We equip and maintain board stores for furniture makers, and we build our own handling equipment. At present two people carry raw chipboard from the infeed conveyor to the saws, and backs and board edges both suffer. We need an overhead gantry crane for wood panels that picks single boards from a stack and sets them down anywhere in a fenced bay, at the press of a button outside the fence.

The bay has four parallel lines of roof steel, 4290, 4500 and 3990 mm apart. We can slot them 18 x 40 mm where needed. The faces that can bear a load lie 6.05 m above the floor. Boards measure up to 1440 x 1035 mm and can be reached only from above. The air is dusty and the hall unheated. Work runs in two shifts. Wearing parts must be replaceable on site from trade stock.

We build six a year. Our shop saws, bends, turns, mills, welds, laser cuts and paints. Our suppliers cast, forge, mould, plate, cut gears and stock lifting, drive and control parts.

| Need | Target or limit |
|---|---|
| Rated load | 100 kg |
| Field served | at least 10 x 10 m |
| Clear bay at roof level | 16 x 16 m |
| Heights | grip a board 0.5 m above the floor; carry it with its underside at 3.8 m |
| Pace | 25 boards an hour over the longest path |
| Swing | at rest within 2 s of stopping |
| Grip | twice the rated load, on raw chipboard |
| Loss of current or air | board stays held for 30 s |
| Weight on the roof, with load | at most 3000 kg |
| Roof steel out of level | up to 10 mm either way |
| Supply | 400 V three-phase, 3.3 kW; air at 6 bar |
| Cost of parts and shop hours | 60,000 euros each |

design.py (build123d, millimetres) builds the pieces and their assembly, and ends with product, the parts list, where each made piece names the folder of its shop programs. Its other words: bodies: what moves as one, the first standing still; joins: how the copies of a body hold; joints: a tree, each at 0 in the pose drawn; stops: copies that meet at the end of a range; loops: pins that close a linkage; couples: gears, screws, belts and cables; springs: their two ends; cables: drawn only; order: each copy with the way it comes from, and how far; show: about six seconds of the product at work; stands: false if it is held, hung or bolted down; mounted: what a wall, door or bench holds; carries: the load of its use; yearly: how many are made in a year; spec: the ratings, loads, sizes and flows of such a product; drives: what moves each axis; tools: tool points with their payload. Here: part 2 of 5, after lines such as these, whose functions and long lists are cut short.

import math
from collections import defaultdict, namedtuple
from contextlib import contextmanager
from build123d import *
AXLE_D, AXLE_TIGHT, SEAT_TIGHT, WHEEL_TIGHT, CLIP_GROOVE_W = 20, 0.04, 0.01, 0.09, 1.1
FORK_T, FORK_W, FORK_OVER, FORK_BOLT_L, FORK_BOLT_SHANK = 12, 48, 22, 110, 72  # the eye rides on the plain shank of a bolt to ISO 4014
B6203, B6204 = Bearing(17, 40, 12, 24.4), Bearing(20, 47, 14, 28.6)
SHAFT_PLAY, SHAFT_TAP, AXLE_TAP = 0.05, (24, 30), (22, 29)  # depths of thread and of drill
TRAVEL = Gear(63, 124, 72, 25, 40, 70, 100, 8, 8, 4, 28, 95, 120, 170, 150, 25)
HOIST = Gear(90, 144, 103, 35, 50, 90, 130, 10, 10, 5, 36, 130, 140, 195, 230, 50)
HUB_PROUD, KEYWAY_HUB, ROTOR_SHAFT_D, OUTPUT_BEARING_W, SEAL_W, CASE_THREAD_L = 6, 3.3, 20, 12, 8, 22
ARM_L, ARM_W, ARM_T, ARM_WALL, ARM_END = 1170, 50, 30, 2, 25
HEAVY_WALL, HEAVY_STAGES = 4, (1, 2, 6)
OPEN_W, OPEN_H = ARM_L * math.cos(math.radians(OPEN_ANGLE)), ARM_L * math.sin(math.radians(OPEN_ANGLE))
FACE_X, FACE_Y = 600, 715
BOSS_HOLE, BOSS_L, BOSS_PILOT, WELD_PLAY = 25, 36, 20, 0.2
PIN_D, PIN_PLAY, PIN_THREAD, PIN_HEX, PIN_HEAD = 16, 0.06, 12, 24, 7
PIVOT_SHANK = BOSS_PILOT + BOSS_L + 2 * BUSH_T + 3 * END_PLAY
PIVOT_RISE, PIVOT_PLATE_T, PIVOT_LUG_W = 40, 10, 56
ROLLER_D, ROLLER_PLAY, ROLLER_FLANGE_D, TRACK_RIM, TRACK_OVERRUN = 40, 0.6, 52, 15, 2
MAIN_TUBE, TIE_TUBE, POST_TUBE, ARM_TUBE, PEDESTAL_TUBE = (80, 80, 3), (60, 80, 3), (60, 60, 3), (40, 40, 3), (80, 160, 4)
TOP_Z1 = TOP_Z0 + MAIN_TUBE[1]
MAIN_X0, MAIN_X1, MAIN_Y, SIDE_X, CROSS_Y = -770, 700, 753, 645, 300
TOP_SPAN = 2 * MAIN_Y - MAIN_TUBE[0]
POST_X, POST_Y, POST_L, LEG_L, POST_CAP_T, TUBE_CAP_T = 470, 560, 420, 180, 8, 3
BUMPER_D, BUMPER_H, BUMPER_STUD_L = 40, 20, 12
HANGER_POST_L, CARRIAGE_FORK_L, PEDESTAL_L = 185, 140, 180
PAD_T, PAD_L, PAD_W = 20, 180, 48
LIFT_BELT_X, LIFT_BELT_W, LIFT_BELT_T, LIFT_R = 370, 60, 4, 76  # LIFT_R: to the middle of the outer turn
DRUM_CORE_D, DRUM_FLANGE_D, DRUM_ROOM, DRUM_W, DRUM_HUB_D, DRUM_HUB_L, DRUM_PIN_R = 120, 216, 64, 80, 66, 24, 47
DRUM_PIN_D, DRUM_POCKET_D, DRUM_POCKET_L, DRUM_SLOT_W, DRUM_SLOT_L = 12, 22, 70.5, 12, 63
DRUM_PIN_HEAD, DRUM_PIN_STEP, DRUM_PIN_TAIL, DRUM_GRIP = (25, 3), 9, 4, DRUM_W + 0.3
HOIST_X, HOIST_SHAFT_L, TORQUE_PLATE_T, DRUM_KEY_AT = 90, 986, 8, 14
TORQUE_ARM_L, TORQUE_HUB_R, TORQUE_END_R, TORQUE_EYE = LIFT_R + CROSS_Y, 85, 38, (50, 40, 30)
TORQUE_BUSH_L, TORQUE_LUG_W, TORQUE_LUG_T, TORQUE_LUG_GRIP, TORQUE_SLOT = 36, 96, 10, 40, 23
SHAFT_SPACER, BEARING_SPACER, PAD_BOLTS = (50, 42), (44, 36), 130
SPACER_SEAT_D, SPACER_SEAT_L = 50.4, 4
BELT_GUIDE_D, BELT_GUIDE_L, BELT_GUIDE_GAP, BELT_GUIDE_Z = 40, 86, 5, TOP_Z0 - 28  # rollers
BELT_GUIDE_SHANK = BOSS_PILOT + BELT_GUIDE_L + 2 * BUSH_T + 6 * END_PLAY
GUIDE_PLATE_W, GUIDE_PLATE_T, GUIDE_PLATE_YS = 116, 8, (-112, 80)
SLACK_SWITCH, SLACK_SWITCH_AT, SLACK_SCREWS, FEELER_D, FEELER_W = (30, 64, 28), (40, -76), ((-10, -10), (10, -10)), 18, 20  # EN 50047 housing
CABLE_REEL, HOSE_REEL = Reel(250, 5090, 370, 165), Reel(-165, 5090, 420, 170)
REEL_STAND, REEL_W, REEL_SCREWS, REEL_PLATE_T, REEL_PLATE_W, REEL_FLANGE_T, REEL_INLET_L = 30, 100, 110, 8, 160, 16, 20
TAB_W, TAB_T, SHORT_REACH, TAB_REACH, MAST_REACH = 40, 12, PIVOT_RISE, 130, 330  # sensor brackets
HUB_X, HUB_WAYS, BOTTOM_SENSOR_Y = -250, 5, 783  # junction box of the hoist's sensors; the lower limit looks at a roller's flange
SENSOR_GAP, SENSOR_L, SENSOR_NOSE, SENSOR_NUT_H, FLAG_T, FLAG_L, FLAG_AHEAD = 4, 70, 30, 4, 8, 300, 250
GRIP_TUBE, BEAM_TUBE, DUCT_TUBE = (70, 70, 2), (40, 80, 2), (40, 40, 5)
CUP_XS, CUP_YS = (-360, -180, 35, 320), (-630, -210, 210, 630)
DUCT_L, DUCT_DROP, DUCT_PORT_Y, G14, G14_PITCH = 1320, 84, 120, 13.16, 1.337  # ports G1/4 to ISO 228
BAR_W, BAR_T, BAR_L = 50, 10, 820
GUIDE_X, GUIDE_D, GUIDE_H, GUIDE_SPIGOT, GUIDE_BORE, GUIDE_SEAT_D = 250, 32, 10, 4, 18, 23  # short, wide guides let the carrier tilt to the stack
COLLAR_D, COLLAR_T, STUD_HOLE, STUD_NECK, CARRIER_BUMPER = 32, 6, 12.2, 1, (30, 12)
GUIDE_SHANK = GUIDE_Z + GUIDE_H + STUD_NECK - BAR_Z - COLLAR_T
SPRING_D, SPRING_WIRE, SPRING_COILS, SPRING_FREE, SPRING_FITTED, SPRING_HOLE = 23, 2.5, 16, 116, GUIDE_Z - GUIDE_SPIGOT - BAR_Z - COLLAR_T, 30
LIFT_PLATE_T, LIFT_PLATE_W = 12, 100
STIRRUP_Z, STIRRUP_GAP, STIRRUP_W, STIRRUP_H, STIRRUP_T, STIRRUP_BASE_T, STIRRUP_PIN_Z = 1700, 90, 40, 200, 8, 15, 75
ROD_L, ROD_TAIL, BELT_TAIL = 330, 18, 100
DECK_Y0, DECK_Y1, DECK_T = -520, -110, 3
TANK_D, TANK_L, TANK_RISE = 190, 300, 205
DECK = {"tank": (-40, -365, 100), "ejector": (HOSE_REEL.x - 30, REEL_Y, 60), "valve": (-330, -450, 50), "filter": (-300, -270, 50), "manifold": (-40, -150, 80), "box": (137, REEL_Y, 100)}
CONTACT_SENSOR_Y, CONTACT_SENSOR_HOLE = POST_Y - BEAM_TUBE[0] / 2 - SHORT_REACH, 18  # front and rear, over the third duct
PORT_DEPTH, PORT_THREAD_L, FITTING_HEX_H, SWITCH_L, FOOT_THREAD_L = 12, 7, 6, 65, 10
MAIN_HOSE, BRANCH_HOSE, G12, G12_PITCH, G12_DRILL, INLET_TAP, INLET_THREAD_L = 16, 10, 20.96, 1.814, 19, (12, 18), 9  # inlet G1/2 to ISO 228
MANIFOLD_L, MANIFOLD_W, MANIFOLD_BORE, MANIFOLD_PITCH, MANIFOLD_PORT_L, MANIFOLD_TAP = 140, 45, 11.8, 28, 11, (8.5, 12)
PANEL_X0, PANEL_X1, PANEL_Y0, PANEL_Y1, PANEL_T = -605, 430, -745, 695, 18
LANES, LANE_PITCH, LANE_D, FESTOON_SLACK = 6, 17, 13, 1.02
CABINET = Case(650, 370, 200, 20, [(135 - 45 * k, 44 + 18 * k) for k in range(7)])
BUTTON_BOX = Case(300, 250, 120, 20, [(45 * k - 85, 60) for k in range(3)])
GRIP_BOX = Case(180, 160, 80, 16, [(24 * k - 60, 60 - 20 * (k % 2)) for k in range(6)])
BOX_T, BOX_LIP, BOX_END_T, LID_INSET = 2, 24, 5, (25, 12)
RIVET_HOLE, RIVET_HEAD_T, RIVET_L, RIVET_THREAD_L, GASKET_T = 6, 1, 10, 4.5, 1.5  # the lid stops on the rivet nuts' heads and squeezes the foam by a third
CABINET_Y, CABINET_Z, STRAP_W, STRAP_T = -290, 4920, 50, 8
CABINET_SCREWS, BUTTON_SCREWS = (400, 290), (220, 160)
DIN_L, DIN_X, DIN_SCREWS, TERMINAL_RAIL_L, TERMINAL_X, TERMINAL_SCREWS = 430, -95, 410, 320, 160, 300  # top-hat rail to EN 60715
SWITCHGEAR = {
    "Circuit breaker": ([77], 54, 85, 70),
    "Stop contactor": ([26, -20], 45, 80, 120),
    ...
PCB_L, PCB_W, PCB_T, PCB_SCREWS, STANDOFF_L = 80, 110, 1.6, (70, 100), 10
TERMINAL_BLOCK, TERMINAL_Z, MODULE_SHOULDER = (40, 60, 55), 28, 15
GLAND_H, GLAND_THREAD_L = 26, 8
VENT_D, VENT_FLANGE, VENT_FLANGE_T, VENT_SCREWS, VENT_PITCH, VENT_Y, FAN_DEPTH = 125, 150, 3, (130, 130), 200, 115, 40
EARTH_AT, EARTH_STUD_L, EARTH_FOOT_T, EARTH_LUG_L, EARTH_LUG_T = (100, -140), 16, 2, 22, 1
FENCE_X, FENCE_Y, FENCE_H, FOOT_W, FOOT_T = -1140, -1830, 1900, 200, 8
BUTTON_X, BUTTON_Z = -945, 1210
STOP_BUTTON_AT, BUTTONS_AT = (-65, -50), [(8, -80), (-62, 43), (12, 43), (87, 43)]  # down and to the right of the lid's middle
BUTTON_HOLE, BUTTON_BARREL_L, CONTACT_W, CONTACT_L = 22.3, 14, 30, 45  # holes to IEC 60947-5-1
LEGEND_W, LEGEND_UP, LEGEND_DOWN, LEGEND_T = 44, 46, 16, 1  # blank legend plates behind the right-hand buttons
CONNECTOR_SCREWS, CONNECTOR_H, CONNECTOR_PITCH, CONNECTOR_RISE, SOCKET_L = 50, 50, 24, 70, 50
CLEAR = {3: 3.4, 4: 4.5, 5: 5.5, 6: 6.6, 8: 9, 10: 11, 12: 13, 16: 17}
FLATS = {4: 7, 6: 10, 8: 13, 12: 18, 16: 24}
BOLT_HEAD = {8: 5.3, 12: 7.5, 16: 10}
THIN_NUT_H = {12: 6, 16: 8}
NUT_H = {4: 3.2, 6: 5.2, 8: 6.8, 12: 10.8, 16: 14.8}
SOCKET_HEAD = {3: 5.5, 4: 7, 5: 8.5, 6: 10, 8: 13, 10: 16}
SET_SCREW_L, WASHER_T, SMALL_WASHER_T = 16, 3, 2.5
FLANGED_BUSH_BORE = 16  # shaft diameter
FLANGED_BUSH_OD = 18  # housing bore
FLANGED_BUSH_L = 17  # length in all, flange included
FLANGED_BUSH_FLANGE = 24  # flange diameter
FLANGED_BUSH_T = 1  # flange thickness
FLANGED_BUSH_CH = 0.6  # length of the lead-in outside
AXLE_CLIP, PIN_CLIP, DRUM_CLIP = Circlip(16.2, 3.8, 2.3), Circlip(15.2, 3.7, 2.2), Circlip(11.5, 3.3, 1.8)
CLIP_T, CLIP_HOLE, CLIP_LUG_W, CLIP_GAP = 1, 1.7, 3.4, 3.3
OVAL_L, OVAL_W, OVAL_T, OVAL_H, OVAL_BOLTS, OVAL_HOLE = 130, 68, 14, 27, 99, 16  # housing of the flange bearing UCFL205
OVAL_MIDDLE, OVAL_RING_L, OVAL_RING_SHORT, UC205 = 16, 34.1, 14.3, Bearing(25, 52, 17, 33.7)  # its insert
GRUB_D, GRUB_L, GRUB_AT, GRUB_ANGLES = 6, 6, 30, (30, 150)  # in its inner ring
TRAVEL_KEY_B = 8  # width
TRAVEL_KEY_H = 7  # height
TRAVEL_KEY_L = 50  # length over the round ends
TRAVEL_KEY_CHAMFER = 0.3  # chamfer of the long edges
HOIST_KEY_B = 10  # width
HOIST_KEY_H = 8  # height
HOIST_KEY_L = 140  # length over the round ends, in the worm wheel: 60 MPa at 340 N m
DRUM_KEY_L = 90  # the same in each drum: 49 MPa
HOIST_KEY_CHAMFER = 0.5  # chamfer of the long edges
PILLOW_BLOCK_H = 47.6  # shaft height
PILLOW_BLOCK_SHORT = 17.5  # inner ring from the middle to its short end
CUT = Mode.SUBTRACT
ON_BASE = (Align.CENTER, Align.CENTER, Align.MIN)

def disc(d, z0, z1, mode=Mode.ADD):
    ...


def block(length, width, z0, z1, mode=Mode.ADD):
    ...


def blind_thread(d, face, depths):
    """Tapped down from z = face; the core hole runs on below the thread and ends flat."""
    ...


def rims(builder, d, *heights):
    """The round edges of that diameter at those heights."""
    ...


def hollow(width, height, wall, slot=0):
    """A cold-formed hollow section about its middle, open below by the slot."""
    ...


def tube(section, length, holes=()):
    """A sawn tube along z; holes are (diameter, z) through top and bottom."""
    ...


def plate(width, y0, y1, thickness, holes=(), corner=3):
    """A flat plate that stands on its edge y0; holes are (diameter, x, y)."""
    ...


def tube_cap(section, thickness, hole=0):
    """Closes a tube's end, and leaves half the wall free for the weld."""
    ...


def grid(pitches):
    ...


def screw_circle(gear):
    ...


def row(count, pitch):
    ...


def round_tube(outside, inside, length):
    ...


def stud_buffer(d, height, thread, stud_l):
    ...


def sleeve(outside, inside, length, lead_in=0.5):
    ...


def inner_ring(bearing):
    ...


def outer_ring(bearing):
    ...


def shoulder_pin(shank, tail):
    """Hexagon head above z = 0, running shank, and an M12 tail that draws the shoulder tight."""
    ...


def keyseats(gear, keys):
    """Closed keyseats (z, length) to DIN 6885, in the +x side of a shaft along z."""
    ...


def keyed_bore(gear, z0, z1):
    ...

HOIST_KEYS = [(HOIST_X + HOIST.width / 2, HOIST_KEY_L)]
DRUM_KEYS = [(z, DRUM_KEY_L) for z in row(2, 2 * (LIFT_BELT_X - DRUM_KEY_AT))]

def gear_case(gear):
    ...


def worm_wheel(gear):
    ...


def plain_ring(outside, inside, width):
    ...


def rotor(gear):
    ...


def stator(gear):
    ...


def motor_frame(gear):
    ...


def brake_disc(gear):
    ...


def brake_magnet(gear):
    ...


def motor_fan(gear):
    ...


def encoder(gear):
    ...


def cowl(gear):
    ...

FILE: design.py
def make_travel_output_bearing():
    return plain_ring(TRAVEL.hub + 22, TRAVEL.hub, OUTPUT_BEARING_W)


def make_travel_shaft_seal():
    return plain_ring(TRAVEL.hub + 22, TRAVEL.hub, SEAL_W)


def make_travel_motor_frame():
    return motor_frame(TRAVEL)


def make_travel_rotor_bearing():
    return plain_ring(B6204.outside, B6204.bore, B6204.width)


def make_travel_stator():
    return stator(TRAVEL)


def make_travel_rotor():
    return rotor(TRAVEL)


def make_travel_brake_disc():
    return brake_disc(TRAVEL)


def make_travel_brake_magnet():
    return brake_magnet(TRAVEL)


def make_travel_fan():
    return motor_fan(TRAVEL)


def make_travel_encoder():
    return encoder(TRAVEL)


def make_travel_cowl():
    return cowl(TRAVEL)


def make_hoist_gear_case():
    return gear_case(HOIST)


def make_hoist_worm_wheel():
    return worm_wheel(HOIST)


def make_hoist_output_bearing():
    return plain_ring(HOIST.hub + 22, HOIST.hub, OUTPUT_BEARING_W)


def make_hoist_shaft_seal():
    return plain_ring(HOIST.hub + 22, HOIST.hub, SEAL_W)


def make_hoist_motor_frame():
    return motor_frame(HOIST)


def make_hoist_rotor_bearing():
    return plain_ring(B6204.outside, B6204.bore, B6204.width)


def make_hoist_stator():
    return stator(HOIST)


def make_hoist_rotor():
    return rotor(HOIST)


def make_hoist_brake_disc():
    return brake_disc(HOIST)


def make_hoist_brake_magnet():
    return brake_magnet(HOIST)


def make_hoist_fan():
    return motor_fan(HOIST)


def make_hoist_encoder():
    return encoder(HOIST)


def make_hoist_cowl():
    return cowl(HOIST)


# ================================================================ scissors
def scissor_arm(wall):
    with BuildPart() as arm:
        extrude(Plane.YZ * hollow(ARM_W, ARM_T, wall), amount=ARM_L / 2 + ARM_END, both=True)
        with GridLocations(ARM_L / 2, 0, 3, 1):
            Hole(BOSS_HOLE / 2)
    return arm.part


def make_arm():
    return scissor_arm(ARM_WALL)


def make_heavy_arm():
    return scissor_arm(HEAVY_WALL)


def make_bush_boss():
    return sleeve(BOSS_HOLE - WELD_PLAY, FLANGED_BUSH_OD, BOSS_L)


def make_pin_boss():
    with BuildPart() as boss:
        disc(BOSS_HOLE - WELD_PLAY, -BOSS_L / 2, BOSS_L / 2)
        Hole(PIN_THREAD / 2)
        disc(PIN_D, BOSS_L / 2 - BOSS_PILOT, BOSS_L / 2, CUT)  # pilot for the pin's shank
        chamfer(boss.edges().group_by(Axis.Z)[0] + boss.edges().group_by(Axis.Z)[-1], 0.5)
    return boss.part


def make_pivot_pin():
    return shoulder_pin(PIVOT_SHANK, BOSS_L - BOSS_PILOT + 17)


def make_roller():
    with BuildPart() as roller:
        disc(ROLLER_D - ROLLER_PLAY, -BOSS_L / 2, BOSS_L / 2)
        disc(ROLLER_FLANGE_D, PIVOT_PLATE_T / 2 + 1, BOSS_L / 2)
        Hole(FLANGED_BUSH_OD / 2)
        chamfer(roller.edges().group_by(Axis.Z)[0] + roller.edges().group_by(Axis.Z)[-1], 0.5)
    return roller.part


def make_pivot_lug():
    return plate(PIVOT_LUG_W, -PIVOT_RISE, PIVOT_LUG_W / 2, PIVOT_PLATE_T, [(BOSS_HOLE, 0, 0)], 25)


def make_roller_track():
    inner = OPEN_W - TRACK_OVERRUN
    with BuildPart() as track:
        with BuildSketch() as flat:
            with Locations(((inner + ARM_L) / 2, -PIVOT_RISE)):
                Rectangle(ARM_L - inner + ROLLER_D + 2 * TRACK_RIM, PIVOT_RISE + ROLLER_D / 2 + TRACK_RIM, align=(Align.CENTER, Align.MIN))
            fillet(flat.vertices().group_by(Axis.Y)[-1], 20)
            with Locations(((inner + ARM_L) / 2, 0)):
                SlotCenterToCenter(ARM_L - inner, ROLLER_D, mode=CUT)
        extrude(amount=PIVOT_PLATE_T)
    return track.part


# ================================================================ carriage
def make_main_beam():
    return tube(MAIN_TUBE, MAIN_X1 - MAIN_X0)


def make_side_beam():
    return tube(MAIN_TUBE, TOP_SPAN)


def make_stringer():
    return tube(TIE_TUBE, TOP_SPAN)


def make_cross_member():
    return tube(TIE_TUBE, 2 * POST_X - TIE_TUBE[0])


def make_beam_cap():
    return tube_cap(MAIN_TUBE, TUBE_CAP_T, 5)  # with a vent


def make_hanger_post():
    return tube(POST_TUBE, HANGER_POST_L)


def make_stop_leg():
    return tube(POST_TUBE, LEG_L)


def make_post_cap():
    return tube_cap(POST_TUBE, POST_CAP_T, 8)


def make_anchor_pedestal():
    return tube(PEDESTAL_TUBE, PEDESTAL_L)


def make_bearing_pad():
    return plate(PAD_L, -PAD_W / 2, PAD_W / 2, PAD_T, [(16, x, 0) for x in row(2, PAD_BOLTS)], 0)


def make_torque_plate():
    """The gearbox rides on the shaft; this arm only keeps it from turning."""
    slope = math.asin((TORQUE_HUB_R - TORQUE_END_R) / TORQUE_ARM_L)
    hub, end = [(x - r * math.sin(slope), r * math.cos(slope)) for x, r in ((0, TORQUE_HUB_R), (-TORQUE_ARM_L, TORQUE_END_R))]
    with BuildPart() as piece:
        with BuildSketch():
            with BuildLine():
                Line(hub, end)
                ThreePointArc(end, (-TORQUE_ARM_L - TORQUE_END_R, 0), (end[0], -end[1]))
                Line((end[0], -end[1]), (hub[0], -hub[1]))
                ThreePointArc((hub[0], -hub[1]), (TORQUE_HUB_R, 0), hub)
            make_face()
            Circle((HOIST.spigot + 0.3) / 2, mode=CUT)
            with Locations(*screw_circle(HOIST)):
                Circle(CLEAR[HOIST.screw] / 2, mode=CUT)
            with Locations((-TORQUE_ARM_L, 0)):
                Circle(TORQUE_EYE[0] / 2 + WELD_PLAY, mode=CUT)
        extrude(amount=TORQUE_PLATE_T)
    return piece.part


def make_torque_eye():
    return sleeve(*TORQUE_EYE)


def make_torque_bush():
    _, seat, length = TORQUE_EYE
    with BuildPart() as bush:
        disc(seat + 0.06, -length / 2, length / 2)
        chamfer(bush.edges().filter_by(GeomType.CIRCLE), 1)
        disc(26, -TORQUE_BUSH_L / 2, TORQUE_BUSH_L / 2)  # inner sleeve
        Hole(8.1)
    return bush.part


def make_torque_lug():
    """Straddles the cross member; the bush is bolted in the slot where it falls."""
    seat = -PAD_T - PILLOW_BLOCK_H
    with BuildPart() as lug:
        add(plate(TORQUE_LUG_W, seat - TORQUE_LUG_GRIP, 26, TORQUE_LUG_T, corner=30))
        with BuildSketch():
            SlotOverall(TORQUE_SLOT, CLEAR[16])
            with Locations((0, seat)):
                RectangleRounded(TIE_TUBE[0] + 1, TIE_TUBE[1], 5, align=(Align.CENTER, Align.MAX))
        extrude(amount=TORQUE_LUG_T, mode=CUT)
    return lug.part


def make_hoist_shaft():
    with BuildPart() as shaft:
        disc(HOIST.bore - SHAFT_PLAY, -HOIST_SHAFT_L / 2, HOIST_SHAFT_L / 2)
        chamfer(shaft.edges().filter_by(GeomType.CIRCLE), 1)
        with Locations(Rot(0, 0, 0), Rot(180, 0, 0)):
            blind_thread(10, HOIST_SHAFT_L / 2, SHAFT_TAP)
        add(keyseats(HOIST, HOIST_KEYS + DRUM_KEYS), mode=CUT)
    return shaft.part


SPACER_SEAT_X = LIFT_BELT_X - DRUM_W / 2 - DRUM_HUB_L + SPACER_SEAT_L
# from and to along the shaft: the end screws clamp bearings, drums and worm wheel in one stack
LONG_SPACER, SHORT_SPACER = (-SPACER_SEAT_X, HOIST_X - HUB_PROUD), (HOIST_X + HOIST.width + HUB_PROUD, SPACER_SEAT_X)
OUTER_SPACER = (PILLOW_BLOCK_SHORT - POST_X, -LIFT_BELT_X - DRUM_W / 2)


def make_long_spacer():
    return round_tube(*SHAFT_SPACER, LONG_SPACER[1] - LONG_SPACER[0])


def make_short_spacer():
    return round_tube(*SHAFT_SPACER, SHORT_SPACER[1] - SHORT_SPACER[0])


def make_bearing_spacer():
    return round_tube(*BEARING_SPACER, OUTER_SPACER[1] - OUTER_SPACER[0])


def make_belt_guide():
    return sleeve(BELT_GUIDE_D, FLANGED_BUSH_OD, BELT_GUIDE_L)


def make_belt_guide_pin():
    return shoulder_pin(BELT_GUIDE_SHANK, BOSS_L - BOSS_PILOT + 17)


BELT_GUIDE_XS = row(2, BELT_GUIDE_D + BELT_GUIDE_GAP)
GUIDE_PLATE_X = POST_X - TIE_TUBE[0] / 2


def make_guide_plate():
    x, y = SLACK_SWITCH_AT
    holes = [(BOSS_HOLE, at, 0) for at in BELT_GUIDE_XS] + [(4, x + dx, y + dy) for dx, dy in SLACK_SCREWS]
    return plate(GUIDE_PLATE_W, *GUIDE_PLATE_YS, GUIDE_PLATE_T, holes)


def make_slack_switch():
    width, length, depth = SLACK_SWITCH
    with BuildPart() as switch:
        block(width, length, 0, depth)
        fillet(switch.edges().filter_by(Axis.Z), 3)
        with Locations(Location((0, 10 - length / 2, depth / 2), (0, 90, 0))):
            disc(14, 0, width)  # keyed plug
        with Locations(*SLACK_SCREWS):
            Hole(CLEAR[4] / 2)
        with Locations((0, length / 2 - 10)):
            disc(8, depth / 2, depth, CUT)
    return switch.part


def make_slack_feeler():
    """The taut belt holds the roller back; a slack or broken one lets it swing through, and the contact opens."""
    _, length, depth = SLACK_SWITCH
    shaft, roller = (0, length / 2 - 10), ((LIFT_BELT_T + FEELER_D) / 2 - SLACK_SWITCH_AT[0], -15)
    middle = GUIDE_PLATE_X - GUIDE_PLATE_T - LIFT_BELT_X
    with BuildPart() as feeler:
        with Locations(shaft):
            disc(8, depth / 2, middle - FEELER_W / 2)
        with BuildSketch(Plane.XY.offset(middle - FEELER_W / 2)):
            SlotCenterPoint((Vector(shaft) + Vector(roller)) / 2, roller, 12)
        extrude(amount=-4)
        with Locations(roller):
            disc(FEELER_D, middle - FEELER_W / 2, middle + FEELER_W / 2)
    return feeler.part


def make_belt_drum():
    """The hub points to +z; its set screw bears on the key."""
    seat = DRUM_W / 2 + DRUM_HUB_L - SPACER_SEAT_L
    with BuildPart() as drum:
        disc(DRUM_CORE_D, -DRUM_W / 2, DRUM_W / 2)
        disc(DRUM_FLANGE_D, -DRUM_W / 2, -DRUM_ROOM / 2)
        disc(DRUM_FLANGE_D, DRUM_ROOM / 2, DRUM_W / 2)
        disc(DRUM_HUB_D, 0, DRUM_W / 2 + DRUM_HUB_L)
        Hole(HOIST.bore / 2)
        disc(SPACER_SEAT_D, seat, seat + SPACER_SEAT_L, CUT)  # centres the spacer
        ends = drum.edges().group_by(Axis.Z)
        chamfer(ends[0] + ends[-1] + rims(drum, DRUM_FLANGE_D, DRUM_W / 2) + rims(drum, HOIST.bore, seat), 1)
        keyed_bore(HOIST, -DRUM_W, DRUM_W)
        with Locations((-DRUM_PIN_R, 0)):
            Hole(DRUM_PIN_D / 2)
            disc(DRUM_POCKET_D, DRUM_W / 2 - DRUM_POCKET_L, DRUM_W, CUT)  # the belt's sewn loop lies on its pin under the core's face
        with Locations((-DRUM_PIN_R, 0, DRUM_W / 2 - DRUM_POCKET_L)):  # the drill's point
            Cone(DRUM_PIN_D / 2, DRUM_POCKET_D / 2, 3, align=(Align.CENTER, Align.CENTER, Align.MAX), mode=CUT)
        with BuildSketch(Plane.YZ.offset(-DRUM_PIN_R)):
            SlotOverall(DRUM_SLOT_L, DRUM_SLOT_W, rotation=90)
        extrude(amount=-DRUM_POCKET_D, mode=CUT)
        with Locations(Location((0, 0, (DRUM_W + DRUM_HUB_L) / 2), (0, 90, 0))):
            disc(8, 0, DRUM_HUB_D, CUT)
    return drum.part


def make_drum_pin():
    """Head above z = 0. The step sits in the near flange, the shank in the far one, and a DIN 471 circlip closes the grip."""
    end = -DRUM_GRIP - DRUM_PIN_TAIL
    with BuildPart() as pin:
        disc(DRUM_PIN_HEAD[0], 0, DRUM_PIN_HEAD[1])
        disc(DRUM_POCKET_D - 2 * PIN_PLAY, -DRUM_PIN_STEP, 0)
        disc(DRUM_PIN_D - PIN_PLAY, end, 0)
        chamfer(rims(pin, DRUM_POCKET_D - 2 * PIN_PLAY, -DRUM_PIN_STEP) + rims(pin, DRUM_PIN_D - PIN_PLAY, end), 1)
        with BuildSketch(Plane.XY.offset(-DRUM_GRIP - CLIP_GROOVE_W)):
            Circle(DRUM_PIN_D)
            Circle(DRUM_CLIP.groove / 2, mode=CUT)
        extrude(amount=CLIP_GROOVE_W, mode=CUT)
    return pin.part


def make_lifting_belt_coil():
    with BuildPart() as coil:
        disc(2 * LIFT_R + LIFT_BELT_T, -LIFT_BELT_W / 2, LIFT_BELT_W / 2)
        Hole(DRUM_CORE_D / 2)
        with BuildSketch():
            with Locations((-DRUM_PIN_R, 0)):
                Circle(DRUM_PIN_D / 2 + LIFT_BELT_T)
                Rectangle(DRUM_POCKET_D, 2 * LIFT_BELT_T, align=(Align.MAX, Align.CENTER))
                Circle(DRUM_PIN_D / 2, mode=CUT)
        extrude(amount=LIFT_BELT_W / 2, both=True)
    return coil.part


def make_lifting_belt_loop():
    with BuildPart() as loop:
        with BuildSketch():
            Circle(PIN_D / 2 + LIFT_BELT_T)
            Rectangle(2 * LIFT_BELT_T, BELT_TAIL, align=(Align.CENTER, Align.MIN))
            Circle(PIN_D / 2, mode=CUT)
        extrude(amount=LIFT_BELT_W / 2, both=True)
    return loop.part


def make_reel_plate():
    return plate(REEL_PLATE_W, CABLE_REEL.z - TOP_Z1 + 12, 75, REEL_PLATE_T, [(40, 0, 0)] + [(CLEAR[8], x, 0) for x in row(2, REEL_SCREWS)], 40)


def reel_spindle():
    """Flange, inlet stub and fixed spindle, with the spring and the slip ring or swivel inside."""
    with BuildPart() as spindle:
        disc(140, 0, REEL_FLANGE_T)
        disc(24, -REEL_INLET_L, 0)
        disc(70, 0, REEL_STAND - 0.1)
        disc(40, 0, REEL_STAND + REEL_W + 1)
        disc(70, REEL_STAND + REEL_W + 0.1, REEL_STAND + REEL_W + 10)
        with GridLocations(REEL_SCREWS, 0, 2, 1):
            disc(8, 0, REEL_FLANGE_T, CUT)
    return spindle.part


def reel_drum(d, winding):
    with BuildPart() as drum:
        disc(2 * winding, REEL_STAND, REEL_STAND + REEL_W)
        for z in (REEL_STAND, REEL_STAND + REEL_W - 10):
            disc(d, z, z + 10)
            fillet(rims(drum, d, z, z + 10), 4)
        with Locations((0, 0, REEL_STAND + REEL_W + 6)):
            Torus(0.35 * d, 12, mode=CUT)  # pressed bead
        disc(2 * winding - 60, REEL_STAND + 10, REEL_STAND + REEL_W - 10, CUT)  # room of the spring
        disc(40.1, 0, REEL_STAND + REEL_W, CUT)
        with Locations(Location((0, 0, REEL_STAND + REEL_W / 2), (90, 0, 0))):
            Cylinder(30, d, mode=CUT)  # the line's way from the hub to the winding
    return drum.part


def make_cable_reel_spindle():
    return reel_spindle()


def make_cable_reel_drum():
    return reel_drum(CABLE_REEL.d, CABLE_REEL.winding)


def make_hose_reel_case():
    with BuildPart() as case:
        disc(HOSE_REEL.d, REEL_STAND - 10, REEL_STAND + REEL_W + 8)
        fillet(case.edges().filter_by(GeomType.CIRCLE), 22)
        with Locations(Location((0, 0, REEL_STAND + REEL_W / 2), (90, 0, 0))):
            disc(50, 0, HOSE_REEL.d / 2 + 15)  # mouth
            disc(16, 0, HOSE_REEL.d, CUT)
        disc(HOSE_REEL.d - 30, REEL_STAND - 4, REEL_STAND + REEL_W + 3, CUT)
        add(reel_spindle())
    return case.part


def make_hose_reel_drum():
    return reel_drum(HOSE_REEL.d - 40, HOSE_REEL.winding)


def make_cabinet_strap():
    return plate(STRAP_W, CABINET_Z - TOP_Z1 + 12, CABINET_SCREWS[1] / 2 + 20, STRAP_T, [(8, 0, y) for y in row(2, CABINET_SCREWS[1])], 10)


def make_sensor_tab():
    return plate(TAB_W, -TAB_REACH, TAB_W / 2, TAB_T, [(12, 0, 0)], 10)


def make_short_sensor_tab():
    return plate(TAB_W, -SHORT_REACH, TAB_W / 2, TAB_T, [(12, 0, 0)], 10)


def make_sensor_mast():
    return plate(TAB_W, -MAST_REACH, TAB_W / 2, TAB_T, [(12, 0, 0)], 10)


def make_limit_flag():
    return plate(FLAG_L, -20, 20, FLAG_T)


def make_proximity_sensor():
    """M12 x 1 barrel about z = 0, with its face toward -z; the gap is set on the thread."""
    with BuildPart() as sensor:
        disc(12, -SENSOR_NOSE, SENSOR_NOSE)
        disc(10, SENSOR_NOSE, SENSOR_L - SENSOR_NOSE)  # keyed plug
    return sensor.part


def make_sensor_nut():
    with BuildPart() as nut:
        with BuildSketch():
            RegularPolygon(8.5, 6, major_radius=False)
        extrude(amount=SENSOR_NUT_H)
        Hole(6)
    return nut.part


# ================================================================ gripper
def make_edge_tube():
    return tube(GRIP_TUBE, 2 * FACE_X + GRIP_TUBE[0])


def make_long_tube():
    return tube(GRIP_TUBE, 2 * FACE_Y - GRIP_TUBE[0])


def make_edge_cap():
    return tube_cap(GRIP_TUBE, TUBE_CAP_T, 5)  # with a vent


def make_stop_post():
    return tube(POST_TUBE, POST_L)


def make_carrier_beam():
    length = 2 * POST_X - POST_TUBE[0]
    with BuildPart() as beam:
        extrude(hollow(*BEAM_TUBE), amount=length)
        for d, turn in ((BOSS_HOLE, -90), (SPRING_HOLE, 90)):
            with Locations(*[Location((0, 0, length / 2 + x), (turn, 0, 0)) for x in row(2, 2 * GUIDE_X)]):
                disc(d, 0, BEAM_TUBE[1], CUT)
    return beam.part


def make_guide_boss():
    """Its cone centres the hanging stud; lifted off it, the stud has 1 of play a side."""
    with BuildPart() as boss:
        disc(GUIDE_D, 0, GUIDE_H)
        disc(BOSS_HOLE - WELD_PLAY, -GUIDE_SPIGOT, 0)
        Hole(GUIDE_BORE / 2)
        chamfer(rims(boss, GUIDE_BORE, GUIDE_H), (GUIDE_SEAT_D - GUIDE_BORE) / 2)
        chamfer(rims(boss, GUIDE_D, GUIDE_H) + rims(boss, BOSS_HOLE - WELD_PLAY, -GUIDE_SPIGOT), 0.5)
    return boss.part


def make_guide_stud():
    cone = (GUIDE_SEAT_D - PIN_D + PIN_PLAY) / 2
    with BuildPart() as stud:
        add(shoulder_pin(GUIDE_SHANK, COLLAR_T + BAR_T + 20))
        disc(GUIDE_SEAT_D, -STUD_NECK, 0)
        with Locations((0, 0, -STUD_NECK - cone)):
            Cone(GUIDE_SEAT_D / 2 - cone, GUIDE_SEAT_D / 2, cone, align=ON_BASE)
    return stud.part


def make_stud_collar():
    """Spreads the stud's shoulder over the aluminium bar, and seats the spring."""
    with BuildPart() as collar:
        disc(COLLAR_D, 0, COLLAR_T)
        Hole(STUD_HOLE / 2)
    return collar.part


def make_carrier_spring():
    with BuildPart() as spring:
        disc(SPRING_D, 0, SPRING_FITTED)
        Hole(SPRING_D / 2 - SPRING_WIRE)
    return spring.part


def make_bumper():
    return stud_buffer(BUMPER_D, BUMPER_H, 8, BUMPER_STUD_L)


def make_carrier_bumper():
    return stud_buffer(*CARRIER_BUMPER, 8, BUMPER_STUD_L)


def make_carrier_bar():
    return plate(BAR_L, -BAR_W / 2, BAR_W / 2, BAR_T, [(8, 0, 0)] + [(CLEAR[PIN_THREAD], x, 0) for x in row(2, 2 * GUIDE_X)], 0)


def make_vacuum_duct():
    with BuildPart() as duct:
        extrude(hollow(*DUCT_TUBE), amount=DUCT_L)
        with Locations(*[Location((0, 0, DUCT_L / 2 + y), (90, 0, 0)) for y in CUP_YS], Location((0, 0, DUCT_L / 2 + DUCT_PORT_Y), (-90, 0, 0))):
            disc(G14, 0, DUCT_TUBE[1], CUT)
    return duct.part


def make_duct_cap():
    return tube_cap(DUCT_TUBE, TUBE_CAP_T)


def make_lifting_plate():
    return plate(LIFT_PLATE_W, LIFT_BELT_X - POST_X - 25, 35, LIFT_PLATE_T, [(CLEAR[16], 0, 0)], 30)


def make_stirrup_base():
    return plate(STIRRUP_GAP, -STIRRUP_W / 2, STIRRUP_W / 2, STIRRUP_BASE_T, [(CLEAR[16], 0, 0)], 0)


def make_stirrup_leg():
    return plate(STIRRUP_W, -STIRRUP_PIN_Z, STIRRUP_H - STIRRUP_PIN_Z, STIRRUP_T, [(PIN_D + 2 * WELD_PLAY, 0, 0)], 15)


BELT_GRIP = STIRRUP_GAP + 2 * STIRRUP_T + 0.3


def make_belt_pin():
    """Head above z = 0; a DIN 471 circlip closes the grip."""
    with BuildPart() as pin:
        disc(PIN_HEX, 0, 5)
        disc(PIN_D - PIN_PLAY, -BELT_GRIP - 5, 0)
        chamfer(rims(pin, PIN_HEX, 5) + rims(pin, PIN_D - PIN_PLAY, -BELT_GRIP - 5), 1)
        with BuildSketch(Plane.XY.offset(-BELT_GRIP - CLIP_GROOVE_W)):
            Circle(PIN_D)
            Circle(PIN_CLIP.groove / 2, mode=CUT)
        extrude(amount=CLIP_GROOVE_W, mode=CUT)
    return pin.part


def make_deck_plate():
    screws = [(CLEAR[5], x + step, y) for x, y, pitch in DECK.values() for step in row(2, pitch)]
    return plate(2 * POST_X, DECK_Y0, DECK_Y1, DECK_T, screws + [(CONTACT_SENSOR_HOLE, CUP_XS[2], -CONTACT_SENSOR_Y)], 10)


def make_manifold():
    with BuildPart() as manifold:
        block(MANIFOLD_L, MANIFOLD_W, 0, MANIFOLD_W)
        with Locations(*[Location((0, 0, MANIFOLD_W / 2), (0, a, 0)) for a in (90, -90)]):
            disc(MANIFOLD_BORE, 0, MANIFOLD_L, CUT)
            disc(G14, MANIFOLD_L / 2 - MANIFOLD_PORT_L, MANIFOLD_L, CUT)
        with Locations(Location((0, 0, MANIFOLD_W / 2), (0, -90, 0))):
            disc(G12, MANIFOLD_L / 2 - INLET_TAP[0], MANIFOLD_L, CUT)
            disc(G12_DRILL, MANIFOLD_L / 2 - INLET_TAP[1], MANIFOLD_L, CUT)
        with GridLocations(MANIFOLD_PITCH, 0, len(CUP_XS), 1):
            disc(MANIFOLD_BORE, MANIFOLD_W / 2, MANIFOLD_W, CUT)
            disc(G14, MANIFOLD_W - MANIFOLD_PORT_L, MANIFOLD_W, CUT)
        with GridLocations(DECK["manifold"][2], 0, 2, 1), Locations(Rot(180, 0, 0)):
            blind_thread(5, 0, MANIFOLD_TAP)
    return manifold.part


def screw_fitting(flats, thread, thread_l, hose, bore, height):
    with BuildPart() as fitting:
        with BuildSketch():
            RegularPolygon(flats / 2, 6, major_radius=False)
        extrude(amount=FITTING_HEX_H)
        disc(thread, -thread_l, 0)
        disc(flats - 0.2, FITTING_HEX_H, height)
        disc(hose, FITTING_HEX_H, height, CUT)
        Hole(bore / 2)
    return fitting.part


def make_hose_fitting():
    return screw_fitting(17, G14, PORT_THREAD_L, BRANCH_HOSE, 7.5, 24)


def make_inlet_fitting():
    return screw_fitting(24, G12, INLET_THREAD_L, MAIN_HOSE, 12, 30)


def make_vacuum_switch():
    with BuildPart() as switch:
        with BuildSketch():
            RegularPolygon(9.5, 6, major_radius=False)
        extrude(amount=8)
        disc(G14, -PORT_THREAD_L, 0)
        disc(28, 8, 50)
        disc(14, 50, SWITCH_L)  # keyed plug
    return switch.part


# tops of the hose couplings and plugs on the deck's units: x, y, z, bore
PORTS = {
    "tank": [(0, y, TANK_RISE + TANK_D / 2 + 18, MAIN_HOSE) for y in (-60, 60)],  # valve, ejector
    "ejector": [(30, 0, 228, BRANCH_HOSE), (0, 0, 228, MAIN_HOSE), (-30, 0, 228, 10)],  # air, vacuum, plug
    "valve": [(26, 0, 168, MAIN_HOSE), (0, 0, 168, MAIN_HOSE), (-26, 0, 168, 10)],  # tank, filter, plug
    "filter": [(x, 0, 228, MAIN_HOSE) for x in (-22, 22)],  # valve, manifold
}


def ports_and_feet(unit):
    for x, y, z, bore in PORTS[unit]:
        with Locations((x, y)):
            disc(bore + 8, z - 22, z)
            disc(bore, z - PORT_DEPTH, z, CUT)
    with GridLocations(DECK[unit][2], 0, 2, 1):
        disc(5, 0, FOOT_THREAD_L, CUT)


def make_vacuum_tank():
    with BuildPart() as tank:
        with Locations(Location((0, 0, TANK_RISE), (90, 0, 0))):
            Cylinder(TANK_D / 2, TANK_L)
            fillet(tank.edges().filter_by(GeomType.CIRCLE), 40)
            Cylinder(14, TANK_L + 10)  # drain plugs
        block(130, 120, 0, 12)
        block(60, 120, 0, TANK_RISE - TANK_D / 2 + 8)
        with BuildSketch(Plane.XY.offset(TANK_RISE)) as room:
            RectangleRounded(TANK_D - 5, TANK_L - 5, 37.5)
            split(room.sketch_local, Plane.YZ)
        revolve(axis=Axis((0, 0, TANK_RISE), (0, 1, 0)), mode=CUT)
        ports_and_feet("tank")
    return tank.part


def make_ejector():
    with BuildPart() as ejector:
        block(90, 60, 0, 210)
        fillet(ejector.edges().filter_by(Axis.Z), 6)
        with Locations(Location((0, 0, 150), (90, 0, 0))):
            disc(45, 0, 100)  # silencer
        ports_and_feet("ejector")
    return ejector.part


def make_vacuum_valve():
    with BuildPart() as valve:
        block(80, 60, 0, 150)
        fillet(valve.edges().filter_by(Axis.Z), 6)
        with Locations((0, -45)):
            block(36, 36, 95, 140)  # coil
        ports_and_feet("valve")
    return valve.part


def make_dust_filter():
    with BuildPart() as bowl:
        disc(80, 0, 170)
        disc(95, 170, 210)
        fillet(rims(bowl, 95, 210), 8)
        ports_and_feet("filter")
    return bowl.part


def make_wood_panel():
    with BuildPart() as panel:
        block(PANEL_X1 - PANEL_X0, PANEL_Y1 - PANEL_Y0, -PANEL_T, 0)
    return panel.part


# ================================================================ boxes and switchgear
def lid_screws(case):
    return grid((case.length - 2 * LID_INSET[0], case.width - 2 * LID_INSET[1]))

def box_tub(case, holes):
    """Back on z = 0, two walls, and lips for the lid; holes are (diameter, x, y) in the back."""
    with BuildPart() as tub:
        extrude(Plane.YZ * Pos(0, case.depth / 2) * Rot(0, 0, 180) * hollow(case.width, case.depth, BOX_T, case.width - 2 * BOX_LIP), amount=case.length / 2, both=True)
        with Locations(*lid_screws(case)):
            disc(RIVET_HOLE, case.depth - BOX_T, case.depth, CUT)
        for d, x, y in holes:
            with Locations((x, y)):
                disc(d, 0, BOX_T, CUT)
    return tub.part


def box_end(case, holes=()):
    with BuildPart() as end:
        with BuildSketch():
            RectangleRounded(case.width, case.depth, 2 * BOX_T, align=(Align.CENTER, Align.MIN))
            for d, x, y in holes:
                with Locations((x, y)):
                    Circle(d / 2, mode=CUT)
        extrude(amount=BOX_END_T)
    return end.part


def gland_plate(case):
    return box_end(case, [(case.gland, x, y) for x, y in case.glands])


def box_lid(case, holes=()):
    with BuildPart() as lid:
        with BuildSketch():
            RectangleRounded(case.length + 2 * BOX_END_T, case.width, 4)
            for d, x, y in [(CLEAR[4], *at) for at in lid_screws(case)] + list(holes):
                with Locations((x, y)):
                    Circle(d / 2, mode=CUT)
        extrude(amount=BOX_T)
    return lid.part


def box_gasket(case):
    """Foam tape on the lips and on the edges of the end plates."""
    with BuildPart() as gasket:
        block(case.length + 2 * BOX_END_T, case.width - 4 * BOX_T, 0, GASKET_T)
        block(case.length, case.width - 2 * BOX_LIP, 0, GASKET_T, CUT)
        with Locations(*lid_screws(case)):
            Hole(5)
    return gasket.part


def make_cabinet_gasket():
    return box_gasket(CABINET)


def make_button_box_gasket():
    return box_gasket(BUTTON_BOX)


def make_gripper_box_gasket():
    return box_gasket(GRIP_BOX)


def make_rivet_nut():
    """Swollen to its hole; the fold behind the sheet is left off"""
    with BuildPart() as nut:
        disc(9, 0, RIVET_HEAD_T)
        disc(RIVET_HOLE, -RIVET_L, 0)
        Hole(2)
        disc(4.7, RIVET_THREAD_L - RIVET_L, RIVET_HEAD_T, CUT)
    return nut.part


DIN_HOLES = [(DIN_X + x, 0) for x in row(2, DIN_SCREWS)] + [(TERMINAL_X, y) for y in row(2, TERMINAL_SCREWS)]


def make_cabinet_tub():
    return box_tub(CABINET, [(CLEAR[8], *at) for at in grid(CABINET_SCREWS)] + [(CLEAR[4], *at) for at in DIN_HOLES])


def make_cabinet_end():
    vents = row(2, VENT_PITCH)
    return box_end(CABINET, [(VENT_D, x, VENT_Y) for x in vents] + [(4, x + dx, VENT_Y + dy) for x in vents for dx, dy in grid(VENT_SCREWS)])


def make_outlet_filter(depth=BOX_END_T):
    """A slotted hood on a flange, with a spigot through the wall."""
    with BuildPart() as vent:
        with BuildSketch():
            RectangleRounded(VENT_FLANGE, VENT_FLANGE, 8)
        extrude(amount=VENT_FLANGE_T)
        disc(VENT_D + 8, 0, 12)
        disc(VENT_D - 1, -depth, 0)
        disc(VENT_D - 6, -depth, 10, CUT)
        for x in row(9, 10):
            with Locations((x, 0)):
                block(7, 80, 10, 12, CUT)
        with Locations(*grid(VENT_SCREWS)):
            Hole(CLEAR[4] / 2)
    return vent.part


def make_filter_fan():
    with BuildPart() as fan:
        add(make_outlet_filter(FAN_DEPTH))
        disc(34, -FAN_DEPTH, -15)
        with PolarLocations(0, 3, angular_range=180):
            block(VENT_D - 4, 2, -FAN_DEPTH, -20)
    return fan.part


def make_earth_stud():
    with BuildPart() as earth:
        disc(12, 0, EARTH_FOOT_T)
        disc(6, 0, EARTH_STUD_L)
    return earth.part


def make_earth_lug():
    with BuildPart() as lug:
        disc(11, 0, EARTH_LUG_T)
        with Locations((EARTH_LUG_L / 2, 0)):
            block(EARTH_LUG_L, 6, 0, EARTH_LUG_T)
        with Locations((EARTH_LUG_L - 5, 0)):
            block(10, 6, 0, 6)
        Hole(3.25)
    return lug.part


def make_cabinet_gland_plate():
    return gland_plate(CABINET)


def make_cabinet_lid():
    return box_lid(CABINET)


def make_button_box_tub():
    return box_tub(BUTTON_BOX, [(CLEAR[8], *at) for at in grid(BUTTON_SCREWS)])


def make_button_box_end():
    return box_end(BUTTON_BOX)


def make_button_box_gland_plate():
    return gland_plate(BUTTON_BOX)


def make_button_box_lid():
    return box_lid(BUTTON_BOX, [(BUTTON_HOLE, *at) for at in [STOP_BUTTON_AT, *BUTTONS_AT]])


def make_gripper_box_tub():
    return box_tub(GRIP_BOX, [(4.2, *at) for at in grid(PCB_SCREWS)])


def make_gripper_box_end():
    return box_end(GRIP_BOX, [(5, x, GRIP_BOX.depth / 2) for x in row(2, DECK["box"][2])])


def make_gripper_box_gland_plate():
    return gland_plate(GRIP_BOX)


def make_gripper_box_lid():
    return box_lid(GRIP_BOX)


def make_terminal_board():
    return plate(PCB_L, -PCB_W / 2, PCB_W / 2, PCB_T, [(3.2, *at) for at in grid(PCB_SCREWS)], 0)


def gland(thread):
    with BuildPart() as piece:
        with BuildSketch():
            RegularPolygon(thread / 2 + 2, 6, major_radius=False)
        extrude(amount=5)
        disc(thread, -GLAND_THREAD_L, 0)
        disc(thread + 3, 5, GLAND_H)
        fillet(rims(piece, thread + 3, GLAND_H), 4)
        Hole(thread / 2 - 3.9)
    return piece.part


def make_large_gland():
    return gland(CABINET.gland)


def make_small_gland():
    return gland(GRIP_BOX.gland)


def top_hat_rail(length, screws):
    with BuildPart() as piece:
        block(length, 35, 6.5, 7.5)
        block(length, 27, 0, 7.5)
        block(length, 25, 1, 7.5, CUT)
        with GridLocations(screws, 0, 2, 1):
            Hole(CLEAR[4] / 2)
    return piece.part


def make_switchgear_rail():
    return top_hat_rail(DIN_L, DIN_SCREWS)


def make_terminal_rail():
    return top_hat_rail(TERMINAL_RAIL_L, TERMINAL_SCREWS)


def module_terminals(width):
    return row(max(width // 12 - 1, 1), 12)


def rail_module(width, height, depth):
    """A housing that clips over the top-hat rail, with a row of terminals on each shoulder."""
    with BuildPart() as module:
        block(width, height, 4, depth - MODULE_SHOULDER)
        block(width, height - 2 * MODULE_SHOULDER, 4, depth)
        block(width, 35.2, 6.4, 7.5, CUT)
        block(width, 33.6, 4, 7.5, CUT)
        with Locations(*[(x, y) for x in module_terminals(width) for y in row(2, height - MODULE_SHOULDER)]):
            block(6, 6, depth - MODULE_SHOULDER - 5, depth, CUT)
    return module.part


def make_terminal_block():
    return rail_module(*TERMINAL_BLOCK)


def make_circuit_breaker():
    return rail_module(*SWITCHGEAR["Circuit breaker"][1:])


def make_stop_contactor():
    return rail_module(*SWITCHGEAR["Stop contactor"][1:])


def make_hoist_inverter():
    return rail_module(*SWITCHGEAR["Hoist inverter"][1:])


def make_power_supply():
    return rail_module(*SWITCHGEAR["Power supply"][1:])


def make_safety_relay():
    return rail_module(*SWITCHGEAR["Safety relay"][1:])


def make_brake_relay():
    return rail_module(*SWITCHGEAR["Brake relay"][1:])


def make_bus_station():
    return rail_module(*SWITCHGEAR["Bus station"][1:])


def button_body(collar):
    """Collar and bezel on the lid, and the threaded barrel."""
    with BuildPart() as body:
        disc(collar, 0, 1.5)
        disc(29.5, 0, 11)
        disc(22, -BUTTON_BARREL_L, 0)
        disc(18.3, 2, 11, CUT)
    return body.part


def make_stop_button_body():
    return button_body(70)


def make_push_button_body():
    return button_body(29.5)


def button_cap(d, top):
    with BuildPart() as cap:
        disc(18.3, 7, top)
        disc(d, 16, top)
        fillet(rims(cap, d, top), d / 8)
    return cap.part


def make_stop_button_head():
    return button_cap(40, 34)


def make_black_button():
    return button_cap(26, 21)


def make_red_button():
    return button_cap(26, 21)


def make_legend_plate():
    with BuildPart() as legend:
        with BuildSketch():
            with Locations(((LEGEND_DOWN - LEGEND_UP) / 2, 0)):
                RectangleRounded(LEGEND_UP + LEGEND_DOWN, LEGEND_W, 3)
            Circle(BUTTON_HOLE / 2, mode=CUT)
        extrude(amount=LEGEND_T)
    return legend.part


def make_contact_block():
    with BuildPart() as contacts:
        disc(29, 0, 8)  # fixing ring
        block(CONTACT_W, 40, 8, CONTACT_L)
        disc(22, 0, BUTTON_BARREL_L, CUT)
    return contacts.part


def make_stop_contact_block():
    return make_contact_block()


def connector(ways):
    """A plug housing on z = 0 with a row of keyed sockets that face +y."""
    with BuildPart() as housing:
        block(max(ways, 3) * CONNECTOR_PITCH + 10, 60, 0, CONNECTOR_H)
        fillet(housing.edges().filter_by(Axis.Z), 6)
        with Locations(*[Location((x, 0, CONNECTOR_H / 2), (-90, 0, 0)) for x in row(ways, CONNECTOR_PITCH)]):
            disc(20, 0, SOCKET_L)
        with GridLocations(CONNECTOR_SCREWS, 0, 2, 1):
            disc(5, 0, FOOT_THREAD_L, CUT)
    return housing.part


def make_base_connector():
    return connector(3)


def make_feed_connector():
    return connector(LANES)


def make_sensor_hub():
    return connector(HUB_WAYS)


def make_connector_plate():
    holes = [(CLEAR[5], x, 0) for x in row(2, CONNECTOR_SCREWS)]
    return plate(90, -CONNECTOR_RISE, 30, BOX_END_T, holes, 10)


def make_fence_post():
    return tube(POST_TUBE, FENCE_H)


def make_fence_post_cap():
    return tube_cap(POST_TUBE, TUBE_CAP_T, 5)


def make_post_foot():
    with BuildPart() as foot:
        with BuildSketch():
            RectangleRounded(FOOT_W, FOOT_W, 10)
            with GridLocations(FOOT_W - 40, FOOT_W - 40, 2, 2):
                Circle(CLEAR[12] / 2, mode=CUT)  # floor anchors
        extrude(amount=FOOT_T)
    return foot.part


def make_button_box_strap():
    return plate(STRAP_W, FENCE_X - BUTTON_X - 20, BUTTON_SCREWS[1] / 2 + 20, STRAP_T, [(8, 0, y) for y in row(2, BUTTON_SCREWS[1])], 10)


# ================================================================ fasteners
def hexagon(d, height):
    with BuildPart() as head:
        with BuildSketch():
            RegularPolygon(FLATS[d] / 2, 6, major_radius=False)
        extrude(amount=height)
    return head.part


def hex_bolt(d, length):
    with BuildPart() as bolt:
        add(hexagon(d, BOLT_HEAD[d]))
        disc(d, -length, 0)
        chamfer(rims(bolt, d, -length), 0.6)
    return bolt.part


def hex_nut(d, insert=0):
    with BuildPart() as nut:
        add(hexagon(d, NUT_H[d]))
        disc(FLATS[d] - 1.5, 0, NUT_H[d] + insert)
        Hole(d / 2)
    return nut.part


def thin_nut(d):
    with BuildPart() as nut:
        add(hexagon(d, THIN_NUT_H[d]))
        Hole(d / 2)
    return nut.part


def make_jamnut_m12():
    return thin_nut(12)


def make_jamnut_m16():
    return thin_nut(16)


def cap_screw(d, length):
    with BuildPart() as screw:
        disc(SOCKET_HEAD[d], 0, d)
        disc(d, -length, 0)
        with BuildSketch(Plane.XY.offset(d)):
            RegularPolygon(0.4 * d, 6, major_radius=False)
        extrude(amount=-0.55 * d, mode=CUT)
    return screw.part


def plain_washer(d, outside, thickness):
    with BuildPart() as washer:
        disc(outside, 0, thickness)
        Hole(CLEAR[d] / 2)
    return washer.part


def make_washer_m12():
    return plain_washer(12, 24, SMALL_WASHER_T)


def make_washer_m16():
    return plain_washer(16, 30, WASHER_T)


def headless_screw(d, length):
    with BuildPart() as screw:
        disc(d, -length, 0)
        with BuildSketch():
            RegularPolygon(d / 4, 6, major_radius=False)
        extrude(amount=-length / 4, mode=CUT)
    return screw.part


def make_set_screw():
    return headless_screw(8, SET_SCREW_L)


def make_grub_screw():
    return headless_screw(GRUB_D, GRUB_L)


def make_levelling_rod():
    with BuildPart() as rod:
        disc(16, -ROD_L, 0)
    return rod.part


def make_bolt_m8x80():
    return hex_bolt(8, 80)


def make_bolt_m12x30():
    return hex_bolt(12, 30)


def make_bolt_m12x55():
    return hex_bolt(12, 55)


def make_bolt_m12x80():
    return hex_bolt(12, 80)


def make_bolt_m12x130():
    return hex_bolt(12, 130)


def make_bolt_m12x150():
    return hex_bolt(12, 150)


def make_bolt_m16x40():
    return hex_bolt(16, 40)


def make_bolt_m16x80():
    return hex_bolt(16, 80)


def make_bolt_m16x110():
    return hex_bolt(16, 110)


def make_fork_bolt():
    return hex_bolt(16, FORK_BOLT_L)


def make_locknut_m4():
    return hex_nut(4, 1.8)


def make_locknut_m6():
    return hex_nut(6, 1.8)


def make_locknut_m8():
    return hex_nut(8, 2.4)


def make_locknut_m12():
    return hex_nut(12, 3.6)


def make_locknut_m16():
    return hex_nut(16, 4.8)


def make_nut_m16():
    return hex_nut(16)


def make_screw_m3x6():
    return cap_screw(3, 6)


def make_screw_m4x8():
    return cap_screw(4, 8)


def make_screw_m4x14():
    return cap_screw(4, 14)


def make_screw_m4x35():
    return cap_screw(4, 35)


def make_screw_m5x10():
    return cap_screw(5, 10)


def make_screw_m5x12():
    return cap_screw(5, 12)


def make_screw_m6x40():
    return cap_screw(6, 40)


def make_screw_m8x10():
    return cap_screw(8, 10)


def make_screw_m8x20():
    return cap_screw(8, 20)


def make_screw_m8x25():
    return cap_screw(8, 25)


def make_screw_m8x35():
    return cap_screw(8, 35)


def make_screw_m10x25():
    return cap_screw(10, 25)


def make_standoff():
    with BuildPart() as standoff:
        disc(4.2, 0, STANDOFF_L)
        Hole(1.5)
    return standoff.part


# ================================================================ catalogue parts
def make_flanged_bush_bush():
    with BuildPart() as bush:
        with Locations((0, 0, FLANGED_BUSH_T - FLANGED_BUSH_L)):
            Cylinder(FLANGED_BUSH_OD / 2, FLANGED_BUSH_L, align=(Align.CENTER, Align.CENTER, Align.MIN))
        chamfer(bush.edges().filter_by(GeomType.CIRCLE).sort_by(Axis.Z)[0], FLANGED_BUSH_CH, FLANGED_BUSH_CH * math.tan(math.radians(30)), reference=bush.faces().filter_by(GeomType.CYLINDER)[0])
        Cylinder(FLANGED_BUSH_FLANGE / 2, FLANGED_BUSH_T, align=(Align.CENTER, Align.CENTER, Align.MIN))
        Cylinder(FLANGED_BUSH_BORE / 2, 3 * FLANGED_BUSH_L, mode=Mode.SUBTRACT)
        rims = bush.edges().filter_by(GeomType.CIRCLE)
        chamfer(rims.group_by(Axis.Z)[-1].sort_by(SortBy.RADIUS)[0], 0.3 * FLANGED_BUSH_T)
        fillet(rims.group_by(Axis.Z)[-1].sort_by(SortBy.RADIUS)[-1], 0.2 * FLANGED_BUSH_T)
    return bush.part


def circlip(clip):
    inner = clip.groove / 2  # it sits on the groove's floor
    across = CLIP_GAP / 2 + CLIP_LUG_W / 2  # from the middle to a plier hole
    with BuildPart() as ring:
        with BuildSketch() as flat:
            with Locations((0, 0.2 * clip.back)):
                Circle(inner + 0.8 * clip.back)  # off centre: the ring thins towards its lugs
            with Locations((-across, -0.6 * inner), (across, -0.6 * inner)):
                Rectangle(CLIP_LUG_W, inner + clip.lug, align=(Align.CENTER, Align.MAX))
            Circle(inner + clip.lug, mode=Mode.INTERSECT)
            Circle(inner, mode=CUT)
            Rectangle(CLIP_GAP, inner + 2 * clip.lug, align=(Align.CENTER, Align.MAX), mode=CUT)
            fillet(flat.vertices(), 0.15 * clip.back)
            down = math.sqrt((inner + clip.lug - CLIP_HOLE) ** 2 - across**2)
            with Locations((-across, -down), (across, -down)):
                Circle(CLIP_HOLE / 2, mode=CUT)  # for the pliers
        extrude(amount=CLIP_T)
    return ring.part


def make_axle_circlip():
    return circlip(AXLE_CLIP)


def make_pin_circlip():
    return circlip(PIN_CLIP)


def make_drum_circlip():
    return circlip(DRUM_CLIP)


def make_flange_bearing():
    with BuildPart() as housing:
        ear = (OVAL_L - OVAL_BOLTS) / 2
        slope = math.asin((OVAL_W - 2 * ear) / OVAL_BOLTS)
        flank = [(x + r * math.sin(slope), r * math.cos(slope)) for x, r in ((OVAL_BOLTS / 2, ear), (0, OVAL_W / 2))]
        upper = flank + [(-x, y) for x, y in flank[::-1]]
        with BuildSketch():
            Polygon(*upper, *[(-x, -y) for x, y in upper], align=None)
            Circle(OVAL_W / 2)
            with GridLocations(OVAL_BOLTS, 0, 2, 1):
                Circle(ear)
                Circle(OVAL_HOLE / 2, mode=CUT)
        extrude(amount=OVAL_T)
        disc(OVAL_W - 4, 0, OVAL_H)
        fillet(rims(housing, OVAL_W - 4, OVAL_H), 3)
        Hole(UC205.outside / 2)
    return housing.part


def make_flange_bearing_outer_ring():
    return outer_ring(UC205)


GRUB_SEATS = [Rot(0, 0, angle) * Location(((TRAVEL.bore - SHAFT_PLAY) / 2, 0, GRUB_AT), (0, 90, 0)) for angle in GRUB_ANGLES]


def make_flange_bearing_inner_ring():
    with BuildPart() as ring:
        add(inner_ring(UC205._replace(width=OVAL_RING_L)))
        with Locations(*GRUB_SEATS):
            disc(GRUB_D, -1, GRUB_L, CUT)
    return ring.part


def parallel_key(width, height, length, edge):
    with BuildPart() as key:
        with BuildSketch():
            SlotOverall(length, width)
        extrude(amount=height)
        chamfer(key.faces().sort_by(Axis.Z)[0].edges() + key.faces().sort_by(Axis.Z)[-1].edges(), edge)
    return key.part


def make_travel_key():
    return parallel_key(TRAVEL_KEY_B, TRAVEL_KEY_H, TRAVEL_KEY_L, TRAVEL_KEY_CHAMFER)


def make_hoist_key():
    return parallel_key(HOIST_KEY_B, HOIST_KEY_H, HOIST_KEY_L, HOIST_KEY_CHAMFER)


def make_drum_key():
    return parallel_key(HOIST_KEY_B, HOIST_KEY_H, DRUM_KEY_L, HOIST_KEY_CHAMFER)
